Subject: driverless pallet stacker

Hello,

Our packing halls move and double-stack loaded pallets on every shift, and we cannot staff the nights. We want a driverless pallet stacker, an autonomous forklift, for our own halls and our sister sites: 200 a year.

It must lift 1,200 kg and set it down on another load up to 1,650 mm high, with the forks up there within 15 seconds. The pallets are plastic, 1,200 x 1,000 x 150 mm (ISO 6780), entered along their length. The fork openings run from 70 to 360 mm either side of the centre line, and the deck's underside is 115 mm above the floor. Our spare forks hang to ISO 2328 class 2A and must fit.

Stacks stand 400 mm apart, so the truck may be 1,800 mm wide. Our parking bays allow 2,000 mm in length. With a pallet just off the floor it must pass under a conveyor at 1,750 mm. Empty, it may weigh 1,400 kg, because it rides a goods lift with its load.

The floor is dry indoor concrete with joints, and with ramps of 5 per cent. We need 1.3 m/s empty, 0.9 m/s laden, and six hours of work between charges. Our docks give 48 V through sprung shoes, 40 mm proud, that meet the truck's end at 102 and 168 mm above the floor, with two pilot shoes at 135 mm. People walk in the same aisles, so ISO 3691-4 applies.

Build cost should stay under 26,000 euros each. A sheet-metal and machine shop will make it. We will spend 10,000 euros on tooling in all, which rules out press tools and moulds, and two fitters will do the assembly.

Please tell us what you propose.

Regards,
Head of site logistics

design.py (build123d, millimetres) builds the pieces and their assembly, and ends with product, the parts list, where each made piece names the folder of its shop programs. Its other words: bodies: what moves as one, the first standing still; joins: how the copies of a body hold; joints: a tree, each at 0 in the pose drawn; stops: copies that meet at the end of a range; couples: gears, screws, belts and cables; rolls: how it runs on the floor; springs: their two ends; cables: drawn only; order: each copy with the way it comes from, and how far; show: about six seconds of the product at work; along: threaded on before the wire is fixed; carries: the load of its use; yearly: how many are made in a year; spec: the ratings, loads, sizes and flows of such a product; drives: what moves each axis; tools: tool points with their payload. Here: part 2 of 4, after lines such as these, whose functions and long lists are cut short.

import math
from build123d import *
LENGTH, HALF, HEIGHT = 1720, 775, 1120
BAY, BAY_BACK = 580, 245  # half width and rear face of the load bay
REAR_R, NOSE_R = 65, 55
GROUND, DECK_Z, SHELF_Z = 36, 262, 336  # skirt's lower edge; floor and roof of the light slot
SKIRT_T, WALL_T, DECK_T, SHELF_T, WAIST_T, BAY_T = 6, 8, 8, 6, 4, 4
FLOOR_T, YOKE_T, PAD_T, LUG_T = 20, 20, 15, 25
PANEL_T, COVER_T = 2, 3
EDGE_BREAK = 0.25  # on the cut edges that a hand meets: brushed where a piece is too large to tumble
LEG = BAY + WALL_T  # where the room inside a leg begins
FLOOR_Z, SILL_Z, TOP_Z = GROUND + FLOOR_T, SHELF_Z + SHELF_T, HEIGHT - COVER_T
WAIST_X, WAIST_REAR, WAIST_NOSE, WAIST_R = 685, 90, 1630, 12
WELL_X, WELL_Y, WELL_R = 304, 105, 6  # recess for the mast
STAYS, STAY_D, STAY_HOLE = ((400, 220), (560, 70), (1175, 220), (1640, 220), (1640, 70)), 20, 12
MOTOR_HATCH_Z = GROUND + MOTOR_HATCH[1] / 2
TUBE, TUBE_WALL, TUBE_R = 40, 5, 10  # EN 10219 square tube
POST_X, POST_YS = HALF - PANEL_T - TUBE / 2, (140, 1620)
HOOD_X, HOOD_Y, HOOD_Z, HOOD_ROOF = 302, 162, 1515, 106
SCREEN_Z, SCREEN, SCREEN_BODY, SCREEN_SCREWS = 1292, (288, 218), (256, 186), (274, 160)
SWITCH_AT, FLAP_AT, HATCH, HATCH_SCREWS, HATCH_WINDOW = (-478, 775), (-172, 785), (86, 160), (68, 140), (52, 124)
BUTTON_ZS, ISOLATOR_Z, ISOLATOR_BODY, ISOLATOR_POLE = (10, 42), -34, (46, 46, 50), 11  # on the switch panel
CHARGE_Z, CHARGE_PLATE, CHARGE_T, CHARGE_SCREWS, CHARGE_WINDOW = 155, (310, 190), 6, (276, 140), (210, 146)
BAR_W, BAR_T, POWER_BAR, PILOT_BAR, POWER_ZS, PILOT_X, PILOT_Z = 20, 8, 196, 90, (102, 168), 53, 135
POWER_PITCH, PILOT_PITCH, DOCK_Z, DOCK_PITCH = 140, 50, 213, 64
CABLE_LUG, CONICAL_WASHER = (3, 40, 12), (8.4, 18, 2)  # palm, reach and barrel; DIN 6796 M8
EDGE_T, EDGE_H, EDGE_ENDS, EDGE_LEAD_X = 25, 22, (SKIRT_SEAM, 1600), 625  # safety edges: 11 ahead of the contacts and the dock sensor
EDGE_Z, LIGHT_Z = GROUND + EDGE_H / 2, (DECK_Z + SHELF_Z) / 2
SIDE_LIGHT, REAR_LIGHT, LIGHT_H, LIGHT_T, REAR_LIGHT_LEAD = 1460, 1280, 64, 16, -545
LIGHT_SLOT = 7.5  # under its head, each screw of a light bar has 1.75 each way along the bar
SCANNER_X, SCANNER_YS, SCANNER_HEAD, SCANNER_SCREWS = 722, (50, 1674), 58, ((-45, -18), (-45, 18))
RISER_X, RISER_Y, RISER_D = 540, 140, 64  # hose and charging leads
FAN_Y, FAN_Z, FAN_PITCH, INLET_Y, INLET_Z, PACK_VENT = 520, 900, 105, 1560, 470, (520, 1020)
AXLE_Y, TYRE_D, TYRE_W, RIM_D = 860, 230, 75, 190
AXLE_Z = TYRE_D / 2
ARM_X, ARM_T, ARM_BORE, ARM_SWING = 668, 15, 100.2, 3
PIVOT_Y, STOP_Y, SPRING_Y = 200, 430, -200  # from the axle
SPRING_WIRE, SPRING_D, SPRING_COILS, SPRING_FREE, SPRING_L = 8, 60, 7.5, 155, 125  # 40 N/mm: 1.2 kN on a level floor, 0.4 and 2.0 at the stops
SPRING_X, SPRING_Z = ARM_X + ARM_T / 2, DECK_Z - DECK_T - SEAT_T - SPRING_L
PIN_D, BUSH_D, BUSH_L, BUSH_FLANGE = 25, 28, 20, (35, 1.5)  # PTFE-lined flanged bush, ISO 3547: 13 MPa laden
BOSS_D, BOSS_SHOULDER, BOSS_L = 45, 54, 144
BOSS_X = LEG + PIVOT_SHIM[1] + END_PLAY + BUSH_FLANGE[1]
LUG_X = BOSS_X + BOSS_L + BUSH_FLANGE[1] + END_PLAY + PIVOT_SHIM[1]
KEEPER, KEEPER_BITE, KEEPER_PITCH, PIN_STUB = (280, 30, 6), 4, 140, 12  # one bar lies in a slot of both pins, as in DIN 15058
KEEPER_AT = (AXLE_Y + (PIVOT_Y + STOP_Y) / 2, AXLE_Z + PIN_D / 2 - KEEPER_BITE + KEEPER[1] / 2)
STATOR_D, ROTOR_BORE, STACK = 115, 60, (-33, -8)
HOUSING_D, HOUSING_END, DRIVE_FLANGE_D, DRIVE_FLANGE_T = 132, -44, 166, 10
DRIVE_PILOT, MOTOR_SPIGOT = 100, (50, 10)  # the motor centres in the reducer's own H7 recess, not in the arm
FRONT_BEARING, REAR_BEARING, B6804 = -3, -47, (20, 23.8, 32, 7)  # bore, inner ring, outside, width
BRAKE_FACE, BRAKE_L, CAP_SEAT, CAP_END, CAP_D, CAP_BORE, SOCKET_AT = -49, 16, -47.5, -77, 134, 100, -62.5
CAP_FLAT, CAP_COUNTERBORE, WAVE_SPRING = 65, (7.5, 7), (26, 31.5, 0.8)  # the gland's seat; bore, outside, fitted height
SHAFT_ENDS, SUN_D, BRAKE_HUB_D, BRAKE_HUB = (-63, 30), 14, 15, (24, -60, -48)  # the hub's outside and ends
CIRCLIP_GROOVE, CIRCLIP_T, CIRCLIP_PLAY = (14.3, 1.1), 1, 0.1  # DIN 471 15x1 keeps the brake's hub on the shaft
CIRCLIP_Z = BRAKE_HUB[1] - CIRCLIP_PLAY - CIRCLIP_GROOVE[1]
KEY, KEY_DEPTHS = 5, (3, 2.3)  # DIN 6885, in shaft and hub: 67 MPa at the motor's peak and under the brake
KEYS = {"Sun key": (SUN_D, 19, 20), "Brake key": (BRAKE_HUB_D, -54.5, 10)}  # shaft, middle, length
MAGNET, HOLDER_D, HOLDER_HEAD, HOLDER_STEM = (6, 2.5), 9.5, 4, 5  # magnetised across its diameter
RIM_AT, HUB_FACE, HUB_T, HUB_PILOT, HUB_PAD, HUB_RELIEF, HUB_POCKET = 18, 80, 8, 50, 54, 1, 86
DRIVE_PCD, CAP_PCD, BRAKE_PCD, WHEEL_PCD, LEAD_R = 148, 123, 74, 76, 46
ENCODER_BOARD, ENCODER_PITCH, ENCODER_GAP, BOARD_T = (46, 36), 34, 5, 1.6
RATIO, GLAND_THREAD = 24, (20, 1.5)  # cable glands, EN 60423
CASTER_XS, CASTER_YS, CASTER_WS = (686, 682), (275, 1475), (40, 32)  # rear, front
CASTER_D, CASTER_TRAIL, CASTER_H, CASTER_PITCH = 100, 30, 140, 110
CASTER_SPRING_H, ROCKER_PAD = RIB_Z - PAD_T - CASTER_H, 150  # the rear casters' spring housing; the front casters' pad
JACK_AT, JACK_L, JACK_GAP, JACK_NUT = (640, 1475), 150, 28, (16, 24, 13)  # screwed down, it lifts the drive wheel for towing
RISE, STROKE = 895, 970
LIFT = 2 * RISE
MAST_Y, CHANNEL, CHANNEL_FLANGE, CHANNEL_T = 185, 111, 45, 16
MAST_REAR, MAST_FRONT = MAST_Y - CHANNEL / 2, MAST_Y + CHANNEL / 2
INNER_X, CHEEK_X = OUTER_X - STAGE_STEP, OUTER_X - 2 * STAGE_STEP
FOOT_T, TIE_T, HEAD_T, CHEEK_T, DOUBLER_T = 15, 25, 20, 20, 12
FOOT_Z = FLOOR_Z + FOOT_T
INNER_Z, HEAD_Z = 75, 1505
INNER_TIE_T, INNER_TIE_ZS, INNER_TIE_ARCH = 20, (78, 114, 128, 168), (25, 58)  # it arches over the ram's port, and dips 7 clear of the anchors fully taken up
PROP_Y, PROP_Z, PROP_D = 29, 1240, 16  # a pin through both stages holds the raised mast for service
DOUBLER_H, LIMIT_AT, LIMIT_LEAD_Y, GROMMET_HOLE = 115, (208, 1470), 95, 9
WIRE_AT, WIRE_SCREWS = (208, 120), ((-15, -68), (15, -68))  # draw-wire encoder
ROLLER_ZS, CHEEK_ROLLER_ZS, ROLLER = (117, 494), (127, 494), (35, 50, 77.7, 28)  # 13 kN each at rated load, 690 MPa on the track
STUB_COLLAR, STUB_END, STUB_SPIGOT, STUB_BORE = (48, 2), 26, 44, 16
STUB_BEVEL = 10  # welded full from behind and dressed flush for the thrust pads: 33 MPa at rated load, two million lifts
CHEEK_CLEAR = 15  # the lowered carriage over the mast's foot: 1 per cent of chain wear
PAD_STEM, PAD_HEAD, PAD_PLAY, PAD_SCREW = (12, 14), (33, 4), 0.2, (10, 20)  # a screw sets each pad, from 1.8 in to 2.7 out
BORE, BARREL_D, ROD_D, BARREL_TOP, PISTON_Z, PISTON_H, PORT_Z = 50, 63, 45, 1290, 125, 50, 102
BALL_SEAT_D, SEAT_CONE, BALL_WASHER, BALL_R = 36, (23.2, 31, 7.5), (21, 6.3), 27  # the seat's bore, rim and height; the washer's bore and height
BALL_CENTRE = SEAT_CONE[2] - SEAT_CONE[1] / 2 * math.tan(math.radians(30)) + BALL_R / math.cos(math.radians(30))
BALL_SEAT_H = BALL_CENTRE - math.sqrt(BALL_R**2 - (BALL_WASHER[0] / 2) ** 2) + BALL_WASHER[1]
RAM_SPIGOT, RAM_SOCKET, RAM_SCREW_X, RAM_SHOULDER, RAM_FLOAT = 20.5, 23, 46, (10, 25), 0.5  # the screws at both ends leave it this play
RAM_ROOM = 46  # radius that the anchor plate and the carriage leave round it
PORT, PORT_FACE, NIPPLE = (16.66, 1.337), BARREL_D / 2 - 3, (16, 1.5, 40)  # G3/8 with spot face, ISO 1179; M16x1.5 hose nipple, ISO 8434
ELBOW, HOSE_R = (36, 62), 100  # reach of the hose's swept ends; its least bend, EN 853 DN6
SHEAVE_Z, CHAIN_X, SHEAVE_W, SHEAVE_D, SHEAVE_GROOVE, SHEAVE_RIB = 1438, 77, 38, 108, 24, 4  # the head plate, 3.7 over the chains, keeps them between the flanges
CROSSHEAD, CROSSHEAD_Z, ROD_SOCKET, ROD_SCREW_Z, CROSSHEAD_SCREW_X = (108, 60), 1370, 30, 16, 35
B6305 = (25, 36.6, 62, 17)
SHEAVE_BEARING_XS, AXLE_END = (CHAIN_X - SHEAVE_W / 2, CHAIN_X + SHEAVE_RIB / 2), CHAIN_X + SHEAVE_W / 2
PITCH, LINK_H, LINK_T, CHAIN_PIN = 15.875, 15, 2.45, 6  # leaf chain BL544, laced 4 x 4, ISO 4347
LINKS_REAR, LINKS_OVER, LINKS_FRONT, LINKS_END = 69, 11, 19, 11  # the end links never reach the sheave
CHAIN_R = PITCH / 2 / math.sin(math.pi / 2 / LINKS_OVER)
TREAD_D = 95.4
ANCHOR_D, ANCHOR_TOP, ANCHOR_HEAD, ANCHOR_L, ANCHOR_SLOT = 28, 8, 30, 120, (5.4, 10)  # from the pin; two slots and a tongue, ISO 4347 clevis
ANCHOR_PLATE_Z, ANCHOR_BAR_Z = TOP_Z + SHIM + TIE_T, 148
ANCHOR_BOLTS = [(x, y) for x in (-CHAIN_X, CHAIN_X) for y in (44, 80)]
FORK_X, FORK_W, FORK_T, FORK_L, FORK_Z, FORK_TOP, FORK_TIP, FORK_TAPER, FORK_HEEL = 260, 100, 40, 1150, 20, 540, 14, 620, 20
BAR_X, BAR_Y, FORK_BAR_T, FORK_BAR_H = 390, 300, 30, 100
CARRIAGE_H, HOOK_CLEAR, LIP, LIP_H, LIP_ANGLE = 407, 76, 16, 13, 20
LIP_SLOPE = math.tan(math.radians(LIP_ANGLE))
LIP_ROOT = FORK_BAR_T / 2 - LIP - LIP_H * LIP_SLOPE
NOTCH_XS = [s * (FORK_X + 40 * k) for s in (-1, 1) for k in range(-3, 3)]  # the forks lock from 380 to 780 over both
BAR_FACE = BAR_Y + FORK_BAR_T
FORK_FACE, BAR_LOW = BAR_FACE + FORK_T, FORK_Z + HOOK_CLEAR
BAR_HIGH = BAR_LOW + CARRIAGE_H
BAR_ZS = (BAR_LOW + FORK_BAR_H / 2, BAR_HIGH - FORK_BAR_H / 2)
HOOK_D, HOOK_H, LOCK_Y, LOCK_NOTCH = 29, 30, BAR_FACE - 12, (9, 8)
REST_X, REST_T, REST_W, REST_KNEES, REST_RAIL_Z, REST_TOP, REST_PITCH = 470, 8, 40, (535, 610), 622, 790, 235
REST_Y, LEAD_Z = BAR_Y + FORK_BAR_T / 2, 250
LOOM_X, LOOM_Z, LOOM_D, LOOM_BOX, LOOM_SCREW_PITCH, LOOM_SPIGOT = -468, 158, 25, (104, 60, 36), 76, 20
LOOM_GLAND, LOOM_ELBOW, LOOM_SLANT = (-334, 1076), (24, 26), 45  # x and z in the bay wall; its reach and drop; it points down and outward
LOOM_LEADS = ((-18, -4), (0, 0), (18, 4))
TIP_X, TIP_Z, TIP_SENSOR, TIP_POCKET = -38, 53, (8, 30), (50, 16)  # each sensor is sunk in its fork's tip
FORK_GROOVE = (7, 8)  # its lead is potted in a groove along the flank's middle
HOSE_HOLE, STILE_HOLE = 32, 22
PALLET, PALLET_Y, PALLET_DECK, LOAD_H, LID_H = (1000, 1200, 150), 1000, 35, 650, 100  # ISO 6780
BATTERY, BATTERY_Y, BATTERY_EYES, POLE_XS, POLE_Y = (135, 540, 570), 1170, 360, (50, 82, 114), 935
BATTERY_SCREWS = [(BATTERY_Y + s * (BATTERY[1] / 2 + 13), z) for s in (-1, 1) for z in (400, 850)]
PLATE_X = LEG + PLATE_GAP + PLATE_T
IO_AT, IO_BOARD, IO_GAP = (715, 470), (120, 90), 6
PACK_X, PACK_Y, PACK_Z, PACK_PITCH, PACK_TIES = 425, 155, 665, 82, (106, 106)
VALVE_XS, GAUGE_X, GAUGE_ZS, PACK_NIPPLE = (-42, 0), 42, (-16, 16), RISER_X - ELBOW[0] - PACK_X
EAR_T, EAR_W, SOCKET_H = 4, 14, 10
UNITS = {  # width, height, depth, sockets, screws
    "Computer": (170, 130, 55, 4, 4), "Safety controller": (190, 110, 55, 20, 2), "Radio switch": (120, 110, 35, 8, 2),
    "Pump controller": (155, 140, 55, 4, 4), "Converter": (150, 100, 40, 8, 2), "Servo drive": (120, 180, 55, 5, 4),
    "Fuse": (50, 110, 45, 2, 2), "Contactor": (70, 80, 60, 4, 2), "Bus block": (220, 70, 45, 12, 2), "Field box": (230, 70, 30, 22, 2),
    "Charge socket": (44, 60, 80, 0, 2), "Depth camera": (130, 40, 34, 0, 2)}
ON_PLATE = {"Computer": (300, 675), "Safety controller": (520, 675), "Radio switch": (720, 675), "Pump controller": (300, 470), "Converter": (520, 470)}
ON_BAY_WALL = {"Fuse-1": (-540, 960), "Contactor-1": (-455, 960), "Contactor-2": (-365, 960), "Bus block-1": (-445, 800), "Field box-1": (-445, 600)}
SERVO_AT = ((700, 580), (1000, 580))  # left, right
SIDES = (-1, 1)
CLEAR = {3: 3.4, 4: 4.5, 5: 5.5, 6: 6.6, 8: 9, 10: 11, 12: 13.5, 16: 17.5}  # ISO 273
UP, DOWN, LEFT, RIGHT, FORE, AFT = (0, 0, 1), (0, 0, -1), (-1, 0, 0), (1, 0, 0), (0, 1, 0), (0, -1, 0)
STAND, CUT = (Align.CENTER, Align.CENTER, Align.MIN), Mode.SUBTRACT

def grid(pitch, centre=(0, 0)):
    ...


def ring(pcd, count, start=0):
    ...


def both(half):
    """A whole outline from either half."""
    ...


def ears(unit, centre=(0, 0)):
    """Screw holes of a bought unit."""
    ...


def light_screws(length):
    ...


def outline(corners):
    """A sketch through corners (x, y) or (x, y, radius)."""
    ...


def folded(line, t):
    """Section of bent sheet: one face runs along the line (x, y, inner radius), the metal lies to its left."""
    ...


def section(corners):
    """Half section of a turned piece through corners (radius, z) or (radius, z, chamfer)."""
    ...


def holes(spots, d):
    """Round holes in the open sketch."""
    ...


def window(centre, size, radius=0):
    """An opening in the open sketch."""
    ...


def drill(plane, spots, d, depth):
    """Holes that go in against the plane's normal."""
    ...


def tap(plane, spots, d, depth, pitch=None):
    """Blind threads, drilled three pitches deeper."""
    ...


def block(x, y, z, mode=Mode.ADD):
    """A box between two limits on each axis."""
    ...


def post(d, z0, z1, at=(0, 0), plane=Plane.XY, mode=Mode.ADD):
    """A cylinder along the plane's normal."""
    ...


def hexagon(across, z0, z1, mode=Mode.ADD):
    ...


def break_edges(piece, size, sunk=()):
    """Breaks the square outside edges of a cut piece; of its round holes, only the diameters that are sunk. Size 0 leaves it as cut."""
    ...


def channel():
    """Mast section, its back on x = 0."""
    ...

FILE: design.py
def make_doubler():
    with BuildPart() as p:
        with BuildSketch(Plane.YZ):
            add(outline([(HOOD_Y + 2, HOOD_Z - DOUBLER_H, 6), (MAST_FRONT, HOOD_Z - DOUBLER_H, 6), (MAST_FRONT, HOOD_Z - 4, 6), (HOOD_Y + 2, HOOD_Z - 4, 6)]))
            holes([LIMIT_AT], 12)
        extrude(amount=DOUBLER_T)
    return p.part


def make_anchor_plate():
    with BuildPart() as p:
        with BuildSketch():
            add(outline(both([(112, 18, 10), (112, 160, 15)])))
            holes([(0, MAST_Y)], 2 * RAM_ROOM)
            holes(ANCHOR_BOLTS + [(s * CHAIN_X, MAST_Y - CHAIN_R) for s in SIDES], CLEAR[16])
        extrude(amount=TIE_T)
    return p.part


def make_inner_upright():
    with BuildPart() as p:
        extrude(channel(), HEAD_Z - INNER_Z)
        drill(Plane.YZ.offset(CHANNEL_T), [(0, z - INNER_Z) for z in ROLLER_ZS], STUB_SPIGOT, CHANNEL_T)
        drill(Plane.YZ.offset(CHANNEL_T), [(s * PROP_Y, PROP_Z - RISE - INNER_Z) for s in SIDES], PROP_D, CHANNEL_T)
    return p.part


def make_inner_tie():
    (low, dip, top, hump), (arch, shoulder) = INNER_TIE_ZS, INNER_TIE_ARCH
    half = [(arch, top, 15), (arch, low, 6), (INNER_X - 4, low, 6), (INNER_X - 4, top, 6), (CHAIN_X + 45, top, 20), (CHAIN_X + 20, dip, 20), (shoulder, dip, 10), (shoulder - 8, hump, 25)]
    with BuildPart() as p:
        extrude(Plane.XZ * outline(both(half)), INNER_TIE_T, dir=AFT)
    return p.part


def make_head_plate(edge=EDGE_BREAK):
    x, y = WIRE_AT
    with BuildPart() as p:
        with BuildSketch():
            add(outline([(-INNER_X, MAST_REAR), (x - 16, MAST_REAR, 4), (x - 16, y - 11, 6), (x + 16, y - 11, 6), (x + 16, MAST_REAR, 4), (INNER_X, MAST_REAR),
                         (INNER_X, MAST_FRONT), (-INNER_X, MAST_FRONT)]))
            holes([(s * CROSSHEAD_SCREW_X, MAST_Y) for s in SIDES], CLEAR[12])
            holes([(s * 150, MAST_Y) for s in SIDES], 12)  # for eye bolts
        extrude(amount=HEAD_T)
        tap(Plane((x, y, 0), RIGHT, DOWN), [(0, 0)], 5, 10)
        break_edges(p, edge)
    return p.part


def make_roller_stub():
    r, spigot, floor, (collar, high) = ROLLER[0] / 2 - 0.025, STUB_SPIGOT / 2 - 0.05, STUB_END - STUB_BORE, STUB_COLLAR
    with BuildPart() as p:
        revolve(section([(PAD_SCREW[0] / 2, -CHANNEL_T), (spigot, -CHANNEL_T, STUB_BEVEL), (spigot, 0), (collar / 2, 0), (collar / 2, high), (r, high), (r, STUB_END, 0.8),
                         (PAD_STEM[0] / 2, STUB_END, 0.5), (PAD_STEM[0] / 2, floor), (PAD_SCREW[0] / 2, floor)]), Axis.Z)
    return p.part


def make_thrust_pad():  # slides in its stub, between its screw and the channel's web
    r, length, (d, t) = PAD_STEM[0] / 2 - 0.03, PAD_STEM[1], PAD_HEAD
    with BuildPart() as p:
        revolve(section([(0, -length), (r, -length, 0.8), (r, 0), (d / 2, 0), (d / 2, t, 1), (0, t)]), Axis.Z)
    return p.part


def make_crosshead():
    height = HEAD_Z - CROSSHEAD_Z
    with BuildPart() as p:
        Box(*CROSSHEAD, height, align=STAND)
        post(RAM_SOCKET, 0, ROD_SOCKET, mode=CUT)
        drill(Plane.YZ.offset(CROSSHEAD[0] / 2), [(0, SHEAVE_Z - CROSSHEAD_Z)], B6305[0], CROSSHEAD[0])
        drill(Plane.XZ.offset(CROSSHEAD[1] / 2), [(0, ROD_SCREW_Z)], 8, CROSSHEAD[1])
        drill(Plane.XZ.offset(CROSSHEAD[1] / 2), [(0, ROD_SCREW_Z)], CLEAR[8], CROSSHEAD[1] / 2)
        tap(Plane.XY.offset(height), [(s * CROSSHEAD_SCREW_X, 0) for s in SIDES], 12, 24)
    return p.part


def make_sheave_axle():
    r, half = B6305[0] / 2 - 0.01, AXLE_END - 0.5
    with BuildPart() as p:
        revolve(section([(0, -half), (r, -half, 1), (r, half, 1), (0, half)]), Axis.Z)
        for way in (UP, DOWN):
            tap(Plane((0, 0, 0), RIGHT, way).offset(half), [(0, 0)], 10, 19)
    return p.part


def make_sheave():  # a rib between its bearings locates it both ways
    half, groove, rib, seat = SHEAVE_W / 2, SHEAVE_GROOVE / 2, SHEAVE_RIB / 2, B6305[2] / 2 - 0.01
    with BuildPart() as p:
        revolve(section([(seat, -half, 0.8), (SHEAVE_D / 2, -half, 1), (SHEAVE_D / 2, -groove, EDGE_BREAK), (TREAD_D / 2, -groove), (TREAD_D / 2, groove), (SHEAVE_D / 2, groove, EDGE_BREAK),
                         (SHEAVE_D / 2, half, 1), (seat, half, 0.8), (seat, rib), (seat - 3, rib), (seat - 3, -rib), (seat, -rib)]), Axis.Z)
    return p.part


def make_sheave_spacer():
    r, width = B6305[0] / 2 + 0.1, SHEAVE_RIB
    with BuildPart() as p:
        revolve(section([(r, 0), (16, 0, 0.3), (16, width, 0.3), (r, width, 0.3)]), Axis.Z)
    return p.part


def make_axle_cap():
    with BuildPart() as p:
        revolve(section([(CLEAR[10] / 2, 0), (16, 0, 0.3), (16, 5, 1), (CLEAR[10] / 2, 5)]), Axis.Z)
    return p.part


def make_anchor_blank():
    neck = ANCHOR_HEAD + 4
    with BuildPart() as p:
        revolve(section([(0, -ANCHOR_L), (8, -ANCHOR_L, 1.5), (8, -neck), (6.5, -neck), (6.5, -ANCHOR_HEAD), (ANCHOR_D / 2, -ANCHOR_HEAD, 2), (ANCHOR_D / 2, ANCHOR_TOP, 1),
                         (0, ANCHOR_TOP)]), Axis.Z)
    return p.part


def make_chain_anchor():
    with BuildPart() as p:
        add(make_anchor_blank())
        with Locations(*((s * 2 * LINK_T, 0, -ANCHOR_SLOT[1]) for s in SIDES)):
            Box(ANCHOR_SLOT[0], 2 * ANCHOR_D, ANCHOR_HEAD, align=STAND, mode=CUT)
        drill(Plane.YZ.offset(ANCHOR_D / 2), [(0, 0)], CHAIN_PIN, ANCHOR_D)
    return p.part


# ================================================================ carriage
def make_cheek(edge=EDGE_BREAK):
    low, top, back = FOOT_Z + CHEEK_CLEAR, HEAD_Z - STROKE - 5, MAST_Y - 45  # the piston meets its stops first
    with BuildPart() as p:
        with BuildSketch(Plane.YZ):
            add(outline([(back, low, 10), (MAST_FRONT, low, 10), (BAR_Y, BAR_LOW + LIP_H + 6), (BAR_Y, BAR_HIGH - LIP_H - 6), (MAST_FRONT, top, 10), (back, top, 10)]))
            holes([(MAST_Y, z) for z in CHEEK_ROLLER_ZS], STUB_SPIGOT)
        extrude(amount=CHEEK_T)
        break_edges(p, edge)
    return p.part


def make_fork_bar():
    top, face = FORK_BAR_H / 2, FORK_BAR_T / 2
    with BuildPart() as p:
        profile = outline([(-face, -top), (face, -top), (face, top), (face - LIP, top), (LIP_ROOT, top - LIP_H), (-face, top - LIP_H)])
        extrude(Plane.YZ * profile, BAR_X, both=True)
        with Locations(*((x, 0, top) for x in NOTCH_XS)):
            Box(LOCK_NOTCH[0], FORK_BAR_T, 2 * LOCK_NOTCH[1], mode=CUT)
        for way in (LEFT, RIGHT):
            tap(Plane((0, 0, 0), FORE, way).offset(BAR_X), [(0, 0)], 12, 26)
        tap(Plane((0, FORK_BAR_T / 2, 0), RIGHT, FORE), ears("Depth camera"), 4, 8)
    return p.part


def make_anchor_bar(edge=EDGE_BREAK):
    x = CHEEK_X - CHEEK_T
    with BuildPart() as p:
        with BuildSketch():
            add(outline(both([(x, BAR_Y), (x, MAST_Y + 26)])))
            with Locations((0, MAST_Y)):
                Circle(RAM_ROOM, mode=CUT)
            holes([(s * CHAIN_X, MAST_Y + CHAIN_R) for s in SIDES], CLEAR[16])
        extrude(amount=TIE_T)
        break_edges(p, edge)
    return p.part


def make_backrest_stile(edge=EDGE_BREAK):
    low, high = REST_KNEES
    with BuildPart() as p:
        line = [(BAR_X + REST_T, BAR_LOW), (BAR_X + REST_T, low, 12), (REST_X, high, 12), (REST_X, REST_TOP)]
        extrude(Plane.XZ * folded(line, REST_T), REST_W / 2, both=True)
        face = Plane.YZ.offset(BAR_X + REST_T)
        drill(face, [(0, z) for z in BAR_ZS], CLEAR[12], REST_T)
        drill(face, [(0, LEAD_Z)], STILE_HOLE, REST_T)
        break_edges(p, edge)
    return p.part


def make_backrest_rail():
    with BuildPart() as p:
        Box(2 * (REST_X - REST_T), REST_W, REST_T, align=STAND)
    return p.part


def make_backrest_bar():
    with BuildPart() as p:
        Box(REST_T, REST_W, REST_TOP - REST_RAIL_Z - 2 * REST_T, align=STAND)
    return p.part


def make_loom_bracket():
    root, end, half = -BAR_X - REST_T - LOOM_X, -LOOM_BOX[0] / 2 - 2, LOOM_BOX[1] / 2
    with BuildPart() as p:
        with BuildSketch():
            add(outline([(root, -REST_W / 2), (root, REST_W / 2), (root - 16, half), (end, half, 6), (end, -half, 6), (root - 16, -half)]))
            holes([(0, 0)], LOOM_D + 8)
            holes([(s * LOOM_SCREW_PITCH / 2, 0) for s in SIDES], CLEAR[6])
        extrude(amount=REST_T)
    return p.part


# ================================================================ bought pieces
HEADS = {"ISO4762": {4: (7, 4, 3), 5: (8.5, 5, 4), 6: (10, 6, 5), 8: (13, 8, 6), 10: (16, 10, 8), 12: (18, 12, 10), 16: (24, 16, 14)},
         "ISO7380": {3: (5.7, 1.65, 2), 4: (7.6, 2.2, 2.5), 5: (9.5, 2.75, 3), 6: (10.5, 3.3, 4), 8: (14, 4.4, 5), 10: (17.5, 5.5, 6)}}  # across, high, key
SCREWS = {  # all but the terminal screws go in with medium thread-locker
    "Caster screw": ("ISO4762", 10, 20), "Drive screw": ("ISO4762", 8, 35), "Wheel screw": ("ISO4762", 8, 20), "Cap screw": ("ISO4762", 4, 35),
    "Brake screw": ("ISO4762", 4, 25), "Encoder screw": ("ISO7380", 3, 10), "Foot bolt": ("ISO4762", 16, 35), "Yoke bolt": ("ISO4762", 16, 50),
    "Anchor plate bolt": ("ISO4762", 16, 45), "Rod screw": ("ISO4762", 8, 55), "Terminal screw": ("ISO4762", 8, 16),
    "Crosshead screw": ("ISO4762", 12, 40), "Axle screw": ("ISO4762", 10, 20), "Backrest screw": ("ISO4762", 12, 30), "Loom box screw": ("ISO4762", 6, 16),
    "Camera screw": ("ISO4762", 4, 10), "Wire encoder screw": ("ISO4762", 5, 10), "Unit screw": ("ISO4762", 4, 8),
    "Battery screw": ("ISO4762", 8, 12), "Plate screw": ("ISO4762", 8, 25), "Board screw": ("ISO7380", 3, 12), "Pack screw": ("ISO7380", 10, 20), "Pack tie screw": ("ISO4762", 6, 90),
    "Fan screw": ("ISO4762", 4, 45), "Scanner screw": ("ISO4762", 5, 10), "Light screw": ("ISO7380", 4, 20), "Contact screw": ("ISO4762", 6, 14),
    "Dock screw": ("ISO4762", 6, 12), "Contact plate screw": ("ISO7380", 6, 16), "Peg screw": ("ISO4762", 6, 6), "Panel screw": ("ISO7380", 5, 8),
    "Nose screw": ("ISO7380", 6, 10), "Cover screw": ("ISO7380", 5, 12), "Hood screw": ("ISO7380", 6, 12), "Hatch screw": ("ISO7380", 4, 8),
    "Screen screw": ("ISO7380", 4, 8), "Keeper screw": ("ISO7380", 8, 16), "Skirt screw": ("ISO7380", 10, 25), "Motor hatch screw": ("ISO7380", 6, 12)}


def screw(name):
    standard, d, length = SCREWS[name]
    across, high, key = HEADS[standard][d]
    r = across / 2
    head = [(r, 0), (r, high, 0.05 * across)] if standard == "ISO4762" else [(r, 0), (r, 0.15 * high), (0.9 * r, 0.42 * high), (0.6 * key + 0.1, high)]
    with BuildPart() as p:
        revolve(section([(0, -length), (d / 2, -length, min(0.12 * d, 0.6)), (d / 2, 0), *head, (0, high)]), Axis.Z)
        hexagon(key, 0.45 * high, high, CUT)
    return p.part


def nut(d, across, high):
    with BuildPart() as p:
        hexagon(across, 0, high)
        post(d, 0, high, mode=CUT)
    return p.part


def sleeve(bore, outside, z0, z1):
    with BuildPart() as p:
        post(outside, z0, z1)
        post(bore, z0, z1, mode=CUT)
    return p.part


def pin(d, length):
    with BuildPart() as p:
        revolve(section([(0, 0), (d / 2, 0, 0.1 * d), (d / 2, length, 0.1 * d), (0, length)]), Axis.Z)
    return p.part


def keyed_bore(d, z0, z1):
    """A hub's bore with its keyway."""
    post(d, z0, z1, mode=CUT)
    block((-KEY / 2, KEY / 2), (0, d / 2 + KEY_DEPTHS[1]), (z0, z1), CUT)


def parallel_key(name):
    with BuildPart() as p:
        with BuildSketch():
            SlotOverall(KEYS[name][2], KEY)
        extrude(amount=KEY)
    return p.part


def make_arm_bush():
    r, (flange, t) = BUSH_D / 2 + 0.025, BUSH_FLANGE  # pressed
    with BuildPart() as p:
        revolve(section([(PIN_D / 2, -t, 0.5), (flange / 2, -t), (flange / 2, 0), (r, 0), (r, BUSH_L, 0.6), (PIN_D / 2, BUSH_L, 0.3)]), Axis.Z)
    return p.part


def make_stator():
    z0, z1 = STACK
    with BuildPart() as p:
        revolve(section([(37.3, z0), (39, z0), (39, z0 - 4, 1.5), (54, z0 - 4, 1.5), (54, z0), (STATOR_D / 2, z0), (STATOR_D / 2, z1), (54, z1), (54, z1 + 4, 1.5),
                         (39, z1 + 4, 1.5), (39, z1), (37.3, z1)]), Axis.Z)
    return p.part


def make_brake_body():
    end = BRAKE_FACE - BRAKE_L
    with BuildPart() as p:
        post(84, end, BRAKE_FACE)
        post(BRAKE_HUB[0] + 1, end, BRAKE_FACE, mode=CUT)
        post(62, BRAKE_FACE - 7.1, BRAKE_FACE - 2.9, mode=CUT)
        drill(Plane.XY.offset(BRAKE_FACE), ring(BRAKE_PCD, 3, 30), CLEAR[4], BRAKE_L)
        drill(Plane.XY.offset(end + 6), [(s * ENCODER_PITCH / 2, 0) for s in SIDES], 3, 6)
    return p.part


def make_brake_disc():
    with BuildPart() as p:
        post(60, BRAKE_FACE - 7, BRAKE_FACE - 3)
        post(*BRAKE_HUB)
        keyed_bore(BRAKE_HUB_D, *BRAKE_HUB[1:])
    return p.part


def make_brake_circlip():
    r, back, lug, eye, gap, offset = CIRCLIP_GROOVE[0] / 2, 2.2, 3.6, 1.7, 1.2, 0.5
    lugs = [ring(2 * r + lug, 1, s * 15)[0] for s in SIDES]
    with BuildPart() as p:
        with BuildSketch():
            with Locations((-offset, 0)):
                Circle(r + back - offset)
            with Locations(*lugs):
                Circle(lug / 2 - 0.05)
            holes([(0, 0)], 2 * r)
            holes(lugs, eye)
            window((r + lug / 2, 0), (2 * lug, gap))
        extrude(amount=CIRCLIP_T)
    return p.part


def make_reducer_ring():
    pilot, recess, floor = DRIVE_PILOT / 2 - 0.02, MOTOR_SPIGOT[0] / 2, MOTOR_SPIGOT[1] + 0.5
    with BuildPart() as p:
        revolve(section([(15.05, floor), (recess, floor), (recess, 7, 0.4), (pilot, 7, 0.8), (pilot, ARM_T), (82, ARM_T), (82, ARM_T + 11), (65, ARM_T + 11),
                         (65, HUB_FACE - 6, 2), (50.05, HUB_FACE - 6), (50.05, HUB_FACE - 12), (56, HUB_FACE - 12), (56, 20), (15.05, 20)]), Axis.Z)
        drill(Plane.XY.offset(ARM_T + 11), ring(DRIVE_PCD, 6), 8, 11)
    return p.part


def make_reducer_carrier():
    pilot = HUB_PILOT / 2 - 0.02
    with BuildPart() as p:
        revolve(section([(15.05, 20.05), (55.95, 20.05), (55.95, HUB_FACE - 12.05), (50, HUB_FACE - 12.05), (50, HUB_FACE), (pilot, HUB_FACE), (pilot, HUB_FACE + 6, 0.8),
                         (0, HUB_FACE + 6), (0, 50.05), (18, 50.05), (18, 32), (15.05, 32)]), Axis.Z)
        drill(Plane.XY.offset(HUB_FACE), ring(WHEEL_PCD, 6), 8, 15)
    return p.part


def make_reducer_sun():
    with BuildPart() as p:
        post(30, 8, 50)
        post(35, 32.05, 50)
        keyed_bore(SUN_D, 8, SHAFT_ENDS[1] + 2)
    return p.part


def make_tyre():
    end = RIM_AT + TYRE_W
    with BuildPart() as p:
        revolve(section([(RIM_D / 2, RIM_AT), (AXLE_Z, RIM_AT, 4), (AXLE_Z, end, 4), (RIM_D / 2, end)]), Axis.Z)
    return p.part


def make_motor_gland():
    with BuildPart() as p:
        post(GLAND_THREAD[0], -6, 0)
        hexagon(24, 0, 5)
        post(23, 5, 26)
    return p.part


def caster_plate(rise):
    with BuildPart() as p:
        with BuildSketch(Plane.XY.offset(rise)):
            RectangleRounded(CASTER_PITCH + 28, CASTER_PITCH + 28, 12)
            holes(grid((CASTER_PITCH, CASTER_PITCH)), CLEAR[10])
        extrude(amount=-8)
        revolve(section([(0, rise - 8), (50, rise - 8), (50, -18), (20, -18), (20, -25), (28, -25), (28, -31), (0, -31)]), Axis.Z)
    return p.part


CASTER_AXLE = CASTER_D / 2 - CASTER_H


def caster_fork(width):
    with BuildPart() as p:
        revolve(section([(20.05, -18.05), (52, -18.05, 1), (52, -36, 3), (0, -36), (0, -31.05), (28.05, -31.05), (28.05, -24.95), (20.05, -24.95)]), Axis.Z)
        web = outline([(-46, -34), (-CASTER_TRAIL - 24, CASTER_AXLE - 22, 18), (-CASTER_TRAIL + 14, CASTER_AXLE - 22, 18), (40, -34)])
        extrude(Plane.YZ * web, 11.5, both=True)
        axle = Plane((0, -CASTER_TRAIL, CASTER_AXLE), FORE, RIGHT)
        post(20, -width - 8, width + 8, plane=axle)
        for s in SIDES:
            post(30, s * (width + 6.05), s * (width + 12), plane=axle)
    return p.part


def caster_wheel(width):
    r, end = CASTER_D / 2, width + 12
    with BuildPart() as p:
        revolve(section([(10.03, 11.55), (r, 11.55, 3), (r, end, 3), (36, end), (34, end - 6), (10.03, end - 6)]), Axis.Z)
    return p.part


def make_jack_screw():
    with BuildPart() as p:
        revolve(section([(0, -JACK_L), (8, -JACK_L, 1), (8, 0), (0, 0)]), Axis.Z)
        hexagon(24, 0, 10)
    return p.part


def make_roller_ring(outer):
    bore, race, outside, width = ROLLER
    with BuildPart() as p:
        if outer:
            revolve(section([(race / 2 + 0.03, 0), (outside / 2, 0, 1), (outside / 2, width, 1), (race / 2 + 0.03, width)]), Axis.Z)
        else:
            revolve(section([(bore / 2, 0), (race / 2, 0), (race / 2, width), (bore / 2, width)]), Axis.Z)
    return p.part


def make_chain_end():  # inner plates in two pairs; outer plates one, two and one
    links = [Location((0, (k + 0.5) * PITCH), 90) for k in range(LINKS_END)]
    with BuildPart() as p:
        for outer, first, plates in ((0, -3, 2), (0, 1, 2), (1, -4, 1), (1, -1, 2), (1, 3, 1)):
            with BuildSketch(Plane.YZ.offset(first * LINK_T)), Locations(*links[outer::2]):
                SlotCenterToCenter(PITCH, LINK_H - 1.5 * outer)
            extrude(amount=plates * LINK_T)
        drill(Plane.YZ.offset(3 * LINK_T), [(0, 0)], CHAIN_PIN + 0.1, 6 * LINK_T)
    return p.part


CLIP_AT = ANCHOR_D + 0.4


def make_anchor_pin():
    r = CHAIN_PIN / 2 - 0.02
    with BuildPart() as p:
        revolve(section([(0, -2), (4.5, -2, 0.4), (4.5, 0), (r, 0), (r, CLIP_AT), (2.5, CLIP_AT), (2.5, CLIP_AT + 0.74), (r, CLIP_AT + 0.74), (r, CLIP_AT + 3, 0.6), (0, CLIP_AT + 3)]), Axis.Z)
    return p.part

def make_anchor_clip():
    with BuildPart() as p:
        with BuildSketch():
            Circle(5.5)
            holes([(0, 0)], 5)
            window((5, 0), (10, 4.1))
        extrude(amount=0.7)
    return p.part


def make_barrel():
    base, gland, ear = FOOT_Z + BALL_SEAT_H, PISTON_Z + PISTON_H + STROKE, FOOT_Z + RAM_SHOULDER[1] - RAM_FLOAT
    with BuildPart() as p:
        revolve(section([(0, FLOOR_Z + 3), (RAM_SPIGOT / 2, FLOOR_Z + 3, 1), (RAM_SPIGOT / 2, base), (BARREL_D / 2, base, 1), (BARREL_D / 2, BARREL_TOP, 2),
                         (ROD_D / 2 + 0.03, BARREL_TOP), (ROD_D / 2 + 0.03, gland), (BORE / 2, gland), (BORE / 2, PISTON_Z), (0, PISTON_Z)]), Axis.Z)
        with BuildSketch(Plane.XY.offset(ear)):
            SlotCenterToCenter(2 * RAM_SCREW_X, 28)
            holes([(s * RAM_SCREW_X, 0) for s in SIDES], RAM_SHOULDER[0] + 3)
        extrude(amount=-12)
        post(25, PORT_FACE, BARREL_D, (0, PORT_Z), Plane.XZ, CUT)
        tap(Plane.XZ.offset(PORT_FACE), [(0, PORT_Z)], PORT[0], 13, PORT[1])
        drill(Plane.XY.offset(PISTON_Z), [(0, -13)], 8, PISTON_Z - PORT_Z)
    return p.part


def make_piston_rod():
    r, shoulder, end = BORE / 2 - 0.03, CROSSHEAD_Z - BALL_SEAT_H, CROSSHEAD_Z + ROD_SOCKET - 2
    with BuildPart() as p:
        revolve(section([(0, PISTON_Z), (r, PISTON_Z, 1), (r, PISTON_Z + PISTON_H), (ROD_D / 2, PISTON_Z + PISTON_H), (ROD_D / 2, shoulder, 1),
                         (RAM_SPIGOT / 2, shoulder), (RAM_SPIGOT / 2, end, 1), (0, end)]), Axis.Z)
        drill(Plane.XZ.offset(ROD_D), [(0, CROSSHEAD_Z + ROD_SCREW_Z)], 8 + 2 * RAM_FLOAT, 2 * ROD_D)  # its M8 screw only keeps it from dropping out
    return p.part


def make_conical_seat():
    (bore, rim, high), r = SEAT_CONE, BALL_SEAT_D / 2
    with BuildPart() as p:
        revolve(section([(bore / 2, 0), (r, 0), (r, high), (rim / 2, high), (bore / 2, high - (rim - bore) / 2 * math.tan(math.radians(30)))]), Axis.Z)
    return p.part


def make_spherical_washer():
    with BuildPart() as p:
        with Locations((0, 0, BALL_CENTRE)):
            Sphere(BALL_R)
        post(BALL_SEAT_D, 0, BALL_SEAT_H, mode=Mode.INTERSECT)
        post(BALL_WASHER[0], 0, BALL_SEAT_H, mode=CUT)
    return p.part


def make_ram_screw():
    d, length = RAM_SHOULDER
    with BuildPart() as p:
        revolve(section([(0, -13), (4, -13, 0.6), (4, 0), (d / 2, 0), (d / 2, length), (8, length), (8, length + 7, 0.8), (0, length + 7)]), Axis.Z)
        hexagon(5, length + 3, length + 7, CUT)
    return p.part


def make_hose_elbow():
    (out, along), bend = ELBOW, 20
    with BuildPart() as p:
        with BuildLine(Plane.XZ) as way:
            FilletPolyline((0, 0), (0, out), (along, out), radius=bend)
        with BuildSketch():
            Circle(6)
            Circle(4, mode=CUT)
        sweep(path=way.line)
        add(nut(NIPPLE[0], 22, 12).moved(Pos(0, 0, -12)))
        add(nut(8, 22, 4))
        add(sleeve(8, 20, along - 32, along).moved(Location(Plane((0, 0, out), FORE, RIGHT))))  # crimped ferrule
    return p.part


def make_fork():  # forged, with its hooks, ISO 2328 class 2A
    tip, top, flank, (wide, deep) = FORK_FACE + FORK_L, FORK_Z + FORK_T, -FORK_W / 2, FORK_GROOVE
    hook = [(0, 0), (0, HOOK_H), (-HOOK_D, HOOK_H), (-HOOK_D, 1 - LIP_H), (-LIP - 0.5 - (LIP_H - 1) * LIP_SLOPE, 1 - LIP_H), (-LIP - 0.5, 0)]
    shank, blade, pocket = (BAR_FACE + FORK_FACE - wide) / 2, (FORK_Z + top - wide) / 2, tip - TIP_SENSOR[1] - 1
    with BuildPart() as p:
        with BuildSketch(Plane.YZ):
            add(outline([(BAR_FACE, FORK_Z, 42), (tip - FORK_TAPER, FORK_Z), (tip, top - FORK_TIP, 3), (tip, top, 3), (FORK_FACE, top, FORK_HEEL), (FORK_FACE, FORK_TOP, 15), (BAR_FACE, FORK_TOP)]))
        extrude(amount=FORK_W / 2, both=True)
        for z, way in ((BAR_HIGH, 1), (BAR_LOW - 1, -1)):
            extrude(Plane.YZ * outline([(BAR_FACE + y, z + way * up) for y, up in hook]), FORK_W / 2, both=True)
        drill(Plane.XY.offset(BAR_HIGH + HOOK_H), [(0, LOCK_Y)], 12, HOOK_H + LIP_H)
        groove = folded([(BAR_FACE - 1, LEAD_Z - wide / 2), (shank, LEAD_Z - wide / 2, 9.5), (shank, blade, 9.5), (tip - FORK_TAPER, blade), (pocket - 30, TIP_Z - 5)], wide)
        extrude(Plane.YZ.offset(flank) * groove, deep, dir=RIGHT, mode=CUT)
        block((flank, flank + TIP_POCKET[1]), (pocket - TIP_POCKET[0], pocket), (TIP_Z - 5, TIP_Z + 4), CUT)
        drill(Plane.ZX.offset(tip), [(TIP_Z, TIP_X)], TIP_SENSOR[0], tip - pocket)
    return p.part


def make_burst_valve():
    with BuildPart() as p:
        post(PORT[0], -10, 0)
        post(22, 0, 4)  # collar with a captive seal
        hexagon(22, 4, 14)
        post(NIPPLE[0], 14, NIPPLE[2])
        post(8, -10, NIPPLE[2], mode=CUT)
    return p.part


def make_lock_pin():
    with BuildPart() as p:
        post(8, -HOOK_H - 7, -HOOK_H + 4)
        post(12, -HOOK_H + 4, 0)
        hexagon(17, 0, 8)
        post(9, 8, 38)
        post(9, -22, 22, plane=Plane((0, 0, 38), FORE, RIGHT))
    return p.part


def make_tip_sensor():
    with BuildPart() as p:
        post(TIP_SENSOR[0], -TIP_SENSOR[1], 0)
    return p.part


def grommet(bore, hole, t):
    r = hole / 2
    with BuildPart() as p:
        revolve(section([(bore / 2, 1.5), (r + 2, 1.5, 0.5), (r + 2, 0), (r, 0), (r, -t), (r + 1, -t), (r - 0.5, -t - 3), (bore / 2, -t - 3)]), Axis.Z)
    return p.part


def make_cable_lug():
    t, reach, barrel = CABLE_LUG
    with BuildPart() as p:
        with BuildSketch(), Locations((-4, 0)):
            SlotOverall(26, 17)
        extrude(amount=t)
        post(barrel, -reach, -12, (0, barrel / 2), Plane.YZ)
        post(CONICAL_WASHER[0], 0, t, mode=CUT)
    return p.part


def snap_plug(hole, t):
    r = hole / 2
    with BuildPart() as p:
        revolve(section([(0, 2), (r + 4, 2, 1), (r + 4, 0), (r - 0.2, 0), (r - 0.2, -t - 0.1), (r + 0.5, -t - 0.1), (r - 0.8, -t - 4), (r - 1.6, -t - 4), (r - 1.6, 0), (0, 0)]), Axis.Z)
    return p.part


def make_loom_box():
    with BuildPart() as p:
        extrude(outline([(x, y, 6) for x, y in both([(LOOM_BOX[0] / 2, -LOOM_BOX[1] / 2), (LOOM_BOX[0] / 2, LOOM_BOX[1] / 2)])]), LOOM_BOX[2])
        post(LOOM_D + 6, -LOOM_SPIGOT, 0)
        for spot in LOOM_LEADS:  # cable glands
            post(14, LOOM_BOX[2], LOOM_BOX[2] + 14, spot)
        drill(Plane.XY.offset(11), [(s * LOOM_SCREW_PITCH / 2, 0) for s in SIDES], 6, 11)
    return p.part


def make_loom_gland():
    reach, drop = LOOM_ELBOW
    with BuildPart() as p:
        post(GLAND_THREAD[0], -10, 0)
        hexagon(27, 0, 6)
        post(26, 6, reach)
        post(LOOM_D + 6, -15.5, drop, (0, reach), Plane.XZ)
    return p.part


def make_wire_encoder():
    with BuildPart() as p:
        block((-28, 28), (-78, 7), (0, 4))
        block((-28, 28), (-56, 7), (4, 72))
        post(12, 72, 84)
        drill(Plane.XY.offset(4), WIRE_SCREWS, CLEAR[5], 4)
    return p.part


def make_wire_eye():
    with BuildPart() as p:
        post(5, -8, 0)
        hexagon(9, 0, 10)
    return p.part


def make_limit_switch():
    with BuildPart() as p:
        post(12, 0.3 - DOUBLER_T - CHANNEL_T, 12)
        post(9, 12, 18)
    return p.part


def unit_sockets(unit):
    w, h, _, count, _ = UNITS[unit]
    rows = 1 + (count > 6)
    across = count // rows
    return [((k % across + 0.5) * w / across - w / 2, 18 - h / 2 + 32 * (k // across)) for k in range(count)]


def make_unit(unit):
    """A bought electrical unit: its back on z = 0, screw flanges above and below, keyed sockets on its face."""
    w, h, d, count, screws = UNITS[unit]
    with BuildPart() as p:
        block((-w / 2, w / 2), (-h / 2 - EAR_W, h / 2 + EAR_W), (0, EAR_T))
        block((-w / 2, w / 2), (-h / 2, h / 2), (EAR_T, d))
        drill(Plane.XY.offset(EAR_T), ears(unit), CLEAR[4], EAR_T)
        for spot in unit_sockets(unit):
            post(17, d, d + SOCKET_H, spot)
        if screws == 4:  # cooling fins
            with Locations((0, 22, d)), GridLocations(w / 9, 0, 8, 1):
                Box(w / 16, h - 44, 24, mode=CUT)
        if unit == "Charge socket":  # its two poles and its pilot contacts lie finger-proof in the mouth
            block((8 - w / 2, w / 2 - 8), (8 - h / 2, h / 2 - 8), (d - 20, d), CUT)
            for s in SIDES:
                post(17, -w / 2 - SOCKET_H, -w / 2, (s * 14, d / 2), Plane.YZ)
            post(12, w / 2, w / 2 + SOCKET_H, (0, d / 2), Plane.YZ)
        if unit == "Depth camera":
            drill(Plane.XY.offset(d), [(x, 0) for x in (-42, 0, 42)], 18, 2)
            post(14, w / 2, w / 2 + SOCKET_H, (0, d / 2), Plane.YZ)
    return p.part


def make_battery():
    t, length, h = BATTERY
    with BuildPart() as p:
        block((0, -t), (BATTERY_Y - length / 2, BATTERY_Y + length / 2), (0, h))
        for y, _ in BATTERY_SCREWS[::2]:
            block((0, -EAR_T), (y - 13, y + 13), (20, h - 20))
        drill(Plane.YZ, [(y, z - SILL_Z) for y, z in BATTERY_SCREWS], CLEAR[8], EAR_T)
        for x in POLE_XS:
            post(28, h, h + 18, (-x, POLE_Y))
        with BuildSketch(Plane.YZ.offset(-t / 2)), Locations(*((BATTERY_Y + s * BATTERY_EYES / 2, h) for s in SIDES)):  # lifting eyes
            add(outline(both([(20, 0), (20, 40, 18)])))
            holes([(0, 22)], 20)
        extrude(amount=4, both=True)
    return p.part


def make_valve_block():
    back = BAY_BACK - BAY_T - PACK_Y
    with BuildPart() as p:
        block((-65, 65), (-70, back), (-35, 35))
        for x in VALVE_XS:  # lowering valve and holding valve, in series
            post(38, 70, 125, (x, 0), Plane.XZ)
        for z in GAUGE_ZS:  # pressure sensor and slack-chain switch
            post(22, 70, 100, (GAUGE_X, z), Plane.XZ)
        post(NIPPLE[0], 65, PACK_NIPPLE, (RISER_Y - PACK_Y, 0), Plane.YZ)
        post(22, 65, 85, (-35, 0), Plane.YZ.offset(-150))  # relief valve
        drill(Plane.ZX.offset(back), [(0, s * PACK_PITCH / 2) for s in SIDES], 10, 20)
        drill(Plane.XY.offset(35), grid(PACK_TIES), CLEAR[6], 70)
    return p.part


def make_pump_motor():
    with BuildPart() as p:
        revolve(section([(0, 35), (63, 35), (63, 60), (59, 60), (59, 235), (63, 235), (63, 275, 8), (0, 275)]), Axis.Z)
        post(28, 275, 290)
        block((-63, 63), (-63, 63), (35, 45))
        drill(Plane.XY.offset(45), grid(PACK_TIES), CLEAR[6], 10)
    return p.part


def make_oil_tank():
    with BuildPart() as p:
        revolve(section([(0, SILL_Z - PACK_Z), (80, SILL_Z - PACK_Z, 12), (80, -55, 15), (60, -55), (60, -35), (0, -35)]), Axis.Z)
        post(30, -100, -70, (0, -82))  # filler and breather
        block((-63, 63), (-63, 63), (-47, -35))
        drill(Plane.XY.offset(-35), grid(PACK_TIES), 6, 12)
    return p.part


def make_fan():
    with BuildPart() as p:
        with BuildSketch():
            RectangleRounded(120, 120, 6)
            holes([(0, 0)], 114)
            holes(grid((FAN_PITCH, FAN_PITCH)), CLEAR[4])
        extrude(amount=38)
        post(46, 4, 38)
        with Locations((0, 0, 36)), PolarLocations(40, 4):
            Box(38, 5, 4)
        with Locations((0, 0, 18)), PolarLocations(38, 7):
            Box(33, 28, 2, rotation=(35, 0, 0))
    return p.part


def make_scanner():
    with BuildPart() as p:
        block((-30, 30), (-30, 30), (0, 70))
        block((-54, -30), (-28, 28), (0, 4))
        revolve(section([(0, 0), (SCANNER_HEAD / 2, 0), (SCANNER_HEAD / 2, -18), (SCANNER_HEAD / 2 - 6, -54, 3), (0, -54)]), Axis.Z)
        drill(Plane.XY.offset(4), SCANNER_SCREWS, CLEAR[5], 4)
    return p.part


def light_bar(length):
    with BuildPart() as p:
        with BuildSketch():
            RectangleRounded(length, LIGHT_H, 6)
            with Locations(*((x, 0) for x in light_screws(length))):
                SlotOverall(LIGHT_SLOT, CLEAR[4], mode=CUT)
        extrude(amount=LIGHT_T)
    return p.part


def safety_edge(line):
    with BuildPart() as p:
        extrude(folded(line, EDGE_T), EDGE_H / 2, both=True)
    return p.part


def make_rear_edge():
    return safety_edge(both([(-HALF - EDGE_T, EDGE_ENDS[0]), (-HALF - EDGE_T, -EDGE_T, REAR_R)]))


def make_nose_edge():
    return safety_edge([(HALF + EDGE_T, EDGE_ENDS[1]), (HALF + EDGE_T, LENGTH + EDGE_T, NOSE_R), (LEG, LENGTH + EDGE_T)])


def make_dock_sensor():
    with BuildPart() as p:
        with BuildSketch():
            SlotOverall(86, 27)
        extrude(amount=BAR_T)
        drill(Plane.XY.offset(BAR_T - 1), [(s * DOCK_PITCH / 2, 0) for s in SIDES], 6, BAR_T - 1)
    return p.part


def make_stop_switch():
    with BuildPart() as p:
        post(22, -42, 0)
        post(30, 0, 12)
    return p.part


def make_stop_mushroom():
    with BuildPart() as p:
        revolve(section([(0, 12), (10, 12), (10, 24), (20, 30), (20, 36), (12, 41), (0, 42)]), Axis.Z)
    return p.part


def make_button():
    with BuildPart() as p:
        revolve(section([(0, -40), (11, -40), (11, 0), (14.5, 0), (14.5, 8, 1.5), (10, 8), (10, 10, 1), (0, 10)]), Axis.Z)
    return p.part


def make_key_switch():
    with BuildPart() as p:
        add(make_button())
        block((-1, 1), (-9, 9), (10, 26))
    return p.part


def make_isolator():
    w, h, d = ISOLATOR_BODY
    with BuildPart() as p:
        block((-w / 2, w / 2), (-h / 2, h / 2), (-d, 0))
        post(22, 0, 8)
        block((-3.5, 3.5), (-10, 10), (8, 18))  # its key ends behind the safety edge's face
        for s in SIDES:
            post(17, -d - SOCKET_H, -d, (s * ISOLATOR_POLE, 0))
    return p.part


def dome(d, high):
    """A sounder or antenna on a 22 mm stud."""
    with BuildPart() as p:
        revolve(section([(0, -30), (11, -30), (11, 0), (d / 2, 0), (d / 2, high, high / 3), (0, high)]), Axis.Z)
    return p.part


SCREEN_GLASS, SCREEN_BEZEL = (218, 166), (246, 194)


def make_touch_panel():
    with BuildPart() as p:
        with BuildSketch():
            RectangleRounded(*SCREEN, 6)
        extrude(amount=13)
        chamfer(p.edges().group_by(Axis.Z)[-1], 2)
        with Locations((0, 0, 13)):  # the bezel lies sunk in its frame
            Box(*SCREEN_BEZEL, 6, mode=CUT)
        with Locations((0, 0, 10)):
            Box(SCREEN_GLASS[0] + 3, SCREEN_GLASS[1] + 3, 4, mode=CUT)
        Box(*SCREEN_BODY, 44, align=(Align.CENTER, Align.CENTER, Align.MAX))
        drill(Plane.XY.offset(8), grid(SCREEN_SCREWS), 4, 8)
    return p.part


def make_touch_glass():
    with BuildPart() as p, Locations((0, 0, 8)):
        Box(*SCREEN_GLASS, 1.5, align=STAND)
    return p.part


def make_pallet():
    w, length, h = PALLET
    with BuildPart() as p:
        extrude(outline([(x, y, 25) for x, y in both([(w / 2, -length / 2), (w / 2, length / 2)])]), h)
        for s in SIDES:
            block((s * 70, s * 360), (-length, length), (0, h - PALLET_DECK), CUT)
            block((-w, w), (s * 75, s * 395), (20, h - PALLET_DECK), CUT)
        with Locations(*((x, y, z) for x, y in grid((w, length)) for z in range(30, h - 20, 20))):  # ribbed corners
            Box(56, 56, 8, rotation=(0, 0, 45), mode=CUT)
    return p.part


def make_load():
    w, length, _ = PALLET
    with BuildPart() as p:
        with BuildSketch():
            RectangleRounded(w - 20, length - 20, 20)
        extrude(amount=LOAD_H - LID_H)
        with BuildSketch(Plane.XY.offset(LOAD_H - LID_H)):
            RectangleRounded(w + 10, length + 10, 30)
        extrude(amount=LID_H)
        with BuildSketch(Plane.XY.offset(3)):
            RectangleRounded(w - 26, length - 26, 17)
        extrude(amount=LOAD_H - 6, mode=CUT)
    return p.part


def make_clinch_nut():
    with BuildPart() as p:
        post(7.9, 0, 2)
        post(5.4, -0.9, 0)
        post(4, -0.9, 2, mode=CUT)
    return p.part


def set_screw(d, length):
    with BuildPart() as p:
        post(d, -length, 0)
        hexagon(d / 2, -0.4 * d, 0, CUT)
    return p.part


# ================================================================ where each copy stands; left before right
def at(point, way=UP):
    """A place whose z axis points that way; on a wall, y points up."""
    return Location(Plane(point, RIGHT if way[2] else Vector(UP).cross(Vector(way)), way))


def flipped(s, z, t, y=0):
    """A right-hand plate of thickness t, turned over for the left side."""
    return Pos(0, y, z) if s > 0 else Pos(0, y, z + t) * Rot(0, 180, 0)


def across(s, x, t, y=0, z=0):
    """An upright plate that fills x to x + t on either side."""
    return Pos(x if s > 0 else -x - t, y, z)


def turned(s, x=0, y=0, z=0):
    return Pos(s * x, y, z) * Rot(0, 0, 90 - 90 * s)


def on(places, spots, z, over=False):
    """Places at spots on each of those places; over: head down."""
    return [place * Pos(x, y, z) * Rot(180 * over, 0, 0) for place in places for x, y in spots]


HERE, MIDDLE = [(0, 0)], [Pos()]
DRIVES = [at((s * ARM_X, AXLE_Y, AXLE_Z), (s, 0, 0)) for s in SIDES]
REAR_CASTERS, CASTERS = ([Pos(s * x, y, CASTER_H) for s in SIDES] for x, y in zip(CASTER_XS, CASTER_YS))
INNER, CARRIAGE = Pos(0, 0, RISE), Pos(0, 0, LIFT)
STUBS = [at((s * x, MAST_Y, z + up), (s, 0, 0)) for x, up, zs in ((INNER_X, RISE, ROLLER_ZS), (CHEEK_X, LIFT, CHEEK_ROLLER_ZS)) for s in SIDES for z in zs]
AXLE_ENDS = [at((0, MAST_Y, SHEAVE_Z + RISE), (s, 0, 0)) for s in SIDES]
ANCHORS = [Pos(s * CHAIN_X, MAST_Y + side * CHAIN_R, SHEAVE_Z + RISE - links * PITCH) for side, links in ((-1, LINKS_REAR), (1, LINKS_FRONT)) for s in SIDES]
ANCHOR_SEATS = [Pos(s * CHAIN_X, MAST_Y + side * CHAIN_R, z) for side, z in ((-1, ANCHOR_PLATE_Z), (1, ANCHOR_BAR_Z + LIFT)) for s in SIDES]
BALL_SEATS = [Pos(0, MAST_Y, FOOT_Z), Pos(0, MAST_Y, CROSSHEAD_Z + RISE) * Rot(180, 0, 0)]
RAM, LOOM = Pos(0, MAST_Y, 0), CARRIAGE * Pos(LOOM_X, REST_Y, LOOM_Z)
CONTACTS, SCREEN_PLACE, PACK = at((0, 0, CHARGE_Z), AFT), at((0, 0, SCREEN_Z), AFT), Pos(PACK_X, PACK_Y, PACK_Z)
HATCHES = [at((x, 0, z), AFT) for x, z in (SWITCH_AT, FLAP_AT)]
IO_PLACE = at((PLATE_X, *IO_AT), RIGHT)
UNIT_AT = {**{f"{name}-1": at((PLATE_X, y, z), RIGHT) for name, (y, z) in ON_PLATE.items()},
           **{f"Servo drive-{k}": at((s * LEG, *spot), (s, 0, 0)) for k, (s, spot) in enumerate(zip(SIDES, SERVO_AT), 1)},
           **{name: at((x, BAY_BACK - BAY_T, z), AFT) for name, (x, z) in ON_BAY_WALL.items()},
           "Charge socket-1": at((FLAP_AT[0], WELL_Y - BAY_T, FLAP_AT[1]), AFT)}
UNIT_SCREWS = [(name, place * Pos(x, y, EAR_T)) for name, place in UNIT_AT.items() for x, y in ears(name[:-2])]
AT = {
    "Floor plate": [Pos(0, 0, GROUND)], "Leg wall": [across(s, BAY, WALL_T) for s in SIDES], "Bay wall": [Pos(0, 0, FLOOR_Z)],
    "Rear deck": [Pos(0, 0, DECK_Z - DECK_T)], "Rear shelf": [Pos(0, 0, SHELF_Z)], "Rear waist": [Pos(0, WAIST_REAR, LIGHT_Z)], "Yoke": [Pos(0, 0, TOP_Z)],
    "Leg deck": [flipped(s, DECK_Z - DECK_T, DECK_T) for s in SIDES], "Leg shelf": [flipped(s, SHELF_Z, SHELF_T) for s in SIDES],
    "Leg waist": [turned(s, 0, (WAIST_REAR + WAIST_NOSE) / 2, LIGHT_Z) for s in SIDES],
    "Rear skirt": [Pos(0, 0, GROUND)], "Left skirt": [Pos(0, 0, GROUND)], "Right skirt": [Pos(0, 0, GROUND)],
    "Caster pad": [flipped(s, CASTER_H + CASTER_SPRING_H, PAD_T, CASTER_YS[0]) for s in SIDES],
    "Pin lug": [across(s, LUG_X, LUG_T, AXLE_Y + y, AXLE_Z) for s in SIDES for y in (PIVOT_Y, STOP_Y)],
    "Leg rib": [turned(s, 0, y) for s in SIDES for y in (CASTER_YS[0], AXLE_Y + PIVOT_Y, AXLE_Y + STOP_Y)],
    **{kind: [at((s * x, *spot), (-s, 0, 0)) for s in SIDES for spot in STAYS] for kind, x in (("Skirt stay", LEG), ("Skirt screw", BAY))},
    "Motor hatch": [at((s * BAY, AXLE_Y, MOTOR_HATCH_Z), (-s, 0, 0)) for s in SIDES],
    "Jack nut": [Pos(s * JACK_AT[0], JACK_AT[1], DECK_Z) for s in SIDES],
    "Jack screw": [Pos(s * JACK_AT[0], JACK_AT[1], CASTER_H + PAD_T + JACK_GAP + JACK_L) for s in SIDES],
    "Post": [turned(s, POST_X, y, SILL_Z) for s in SIDES for y in POST_YS],
    "Top rail": [turned(s, POST_X, sum(POST_YS) / 2, TOP_Z - PANEL_T - TUBE / 2) for s in SIDES],
    "Top tie": [turned(s, LEG, y, TOP_Z - TUBE / 2) for s in SIDES for y in POST_YS],
    # drives
    "Swing arm": [across(s, ARM_X, ARM_T, AXLE_Y, AXLE_Z) for s in SIDES],
    "Arm boss": [at((s * BOSS_X, AXLE_Y + PIVOT_Y, AXLE_Z), (s, 0, 0)) for s in SIDES],
    "Arm bush": [at((s * x, AXLE_Y + PIVOT_Y, AXLE_Z), (s * way, 0, 0)) for s in SIDES for x, way in ((BOSS_X, 1), (BOSS_X + BOSS_L, -1))],
    "Pivot pin": [at((s * (BAY - PIN_STUB), AXLE_Y + y, AXLE_Z), (s, 0, 0)) for s in SIDES for y in (PIVOT_Y, STOP_Y)],
    "Pivot shim": [at((s * x, AXLE_Y + PIVOT_Y, AXLE_Z), (s * way, 0, 0)) for s in SIDES for x, way in ((LEG, 1), (LUG_X, -1))],
    "Pin keeper": [at((s * BAY, *KEEPER_AT), (-s, 0, 0)) for s in SIDES],
    "Rocker spring": [Pos(s * SPRING_X, AXLE_Y + SPRING_Y, SPRING_Z) for s in SIDES],
    "Spring seat": [at((s * SPRING_X, AXLE_Y + SPRING_Y, SPRING_Z + up), way) for s in SIDES for up, way in ((0, UP), (SPRING_L, DOWN))],
    **{name: [drive * Location(Plane((0, d / 2 - KEY_DEPTHS[0], middle), UP, FORE)) for drive in DRIVES] for name, (d, middle, _) in KEYS.items()},
    "Rocker pad": CASTERS, "Wave spring": on(DRIVES, HERE, REAR_BEARING - WAVE_SPRING[2]),
    **dict.fromkeys(("Motor housing", "End shield", "Motor cap", "Rotor shaft", "Stator", "Magnet rotor", "Brake body", "Brake disc",
                     "Reducer ring", "Reducer carrier", "Reducer sun", "Wheel hub", "Tyre"), DRIVES),
    **dict.fromkeys(("Rotor bearing inner", "Rotor bearing outer"), [drive * Pos(0, 0, z) for drive in DRIVES for z in (FRONT_BEARING, REAR_BEARING)]),
    "Brake circlip": on(DRIVES, HERE, CIRCLIP_Z + (CIRCLIP_GROOVE[1] - CIRCLIP_T) / 2),
    "Magnet holder": on(DRIVES, HERE, SHAFT_ENDS[0]), "Encoder magnet": on(DRIVES, HERE, SHAFT_ENDS[0] - HOLDER_HEAD),
    "Encoder board": on(DRIVES, HERE, BRAKE_FACE - BRAKE_L - ENCODER_GAP - BOARD_T),
    "Encoder spacer": on(DRIVES, [(s * ENCODER_PITCH / 2, 0) for s in SIDES], BRAKE_FACE - BRAKE_L - ENCODER_GAP),
    "Encoder screw": on(DRIVES, [(s * ENCODER_PITCH / 2, 0) for s in SIDES], BRAKE_FACE - BRAKE_L - ENCODER_GAP - BOARD_T, True),
    "Brake screw": on(DRIVES, ring(BRAKE_PCD, 3, 30), BRAKE_FACE - BRAKE_L, True), "Cap screw": on(DRIVES, ring(CAP_PCD, 4, 45), CAP_END + CAP_COUNTERBORE[1], True),
    "Drive screw": on(DRIVES, ring(DRIVE_PCD, 6), -DRIVE_FLANGE_T, True), "Wheel screw": on(DRIVES, ring(WHEEL_PCD, 6), HUB_FACE + HUB_T),
    "Motor gland": [drive * at((0, CAP_FLAT, SOCKET_AT), FORE) for drive in DRIVES],
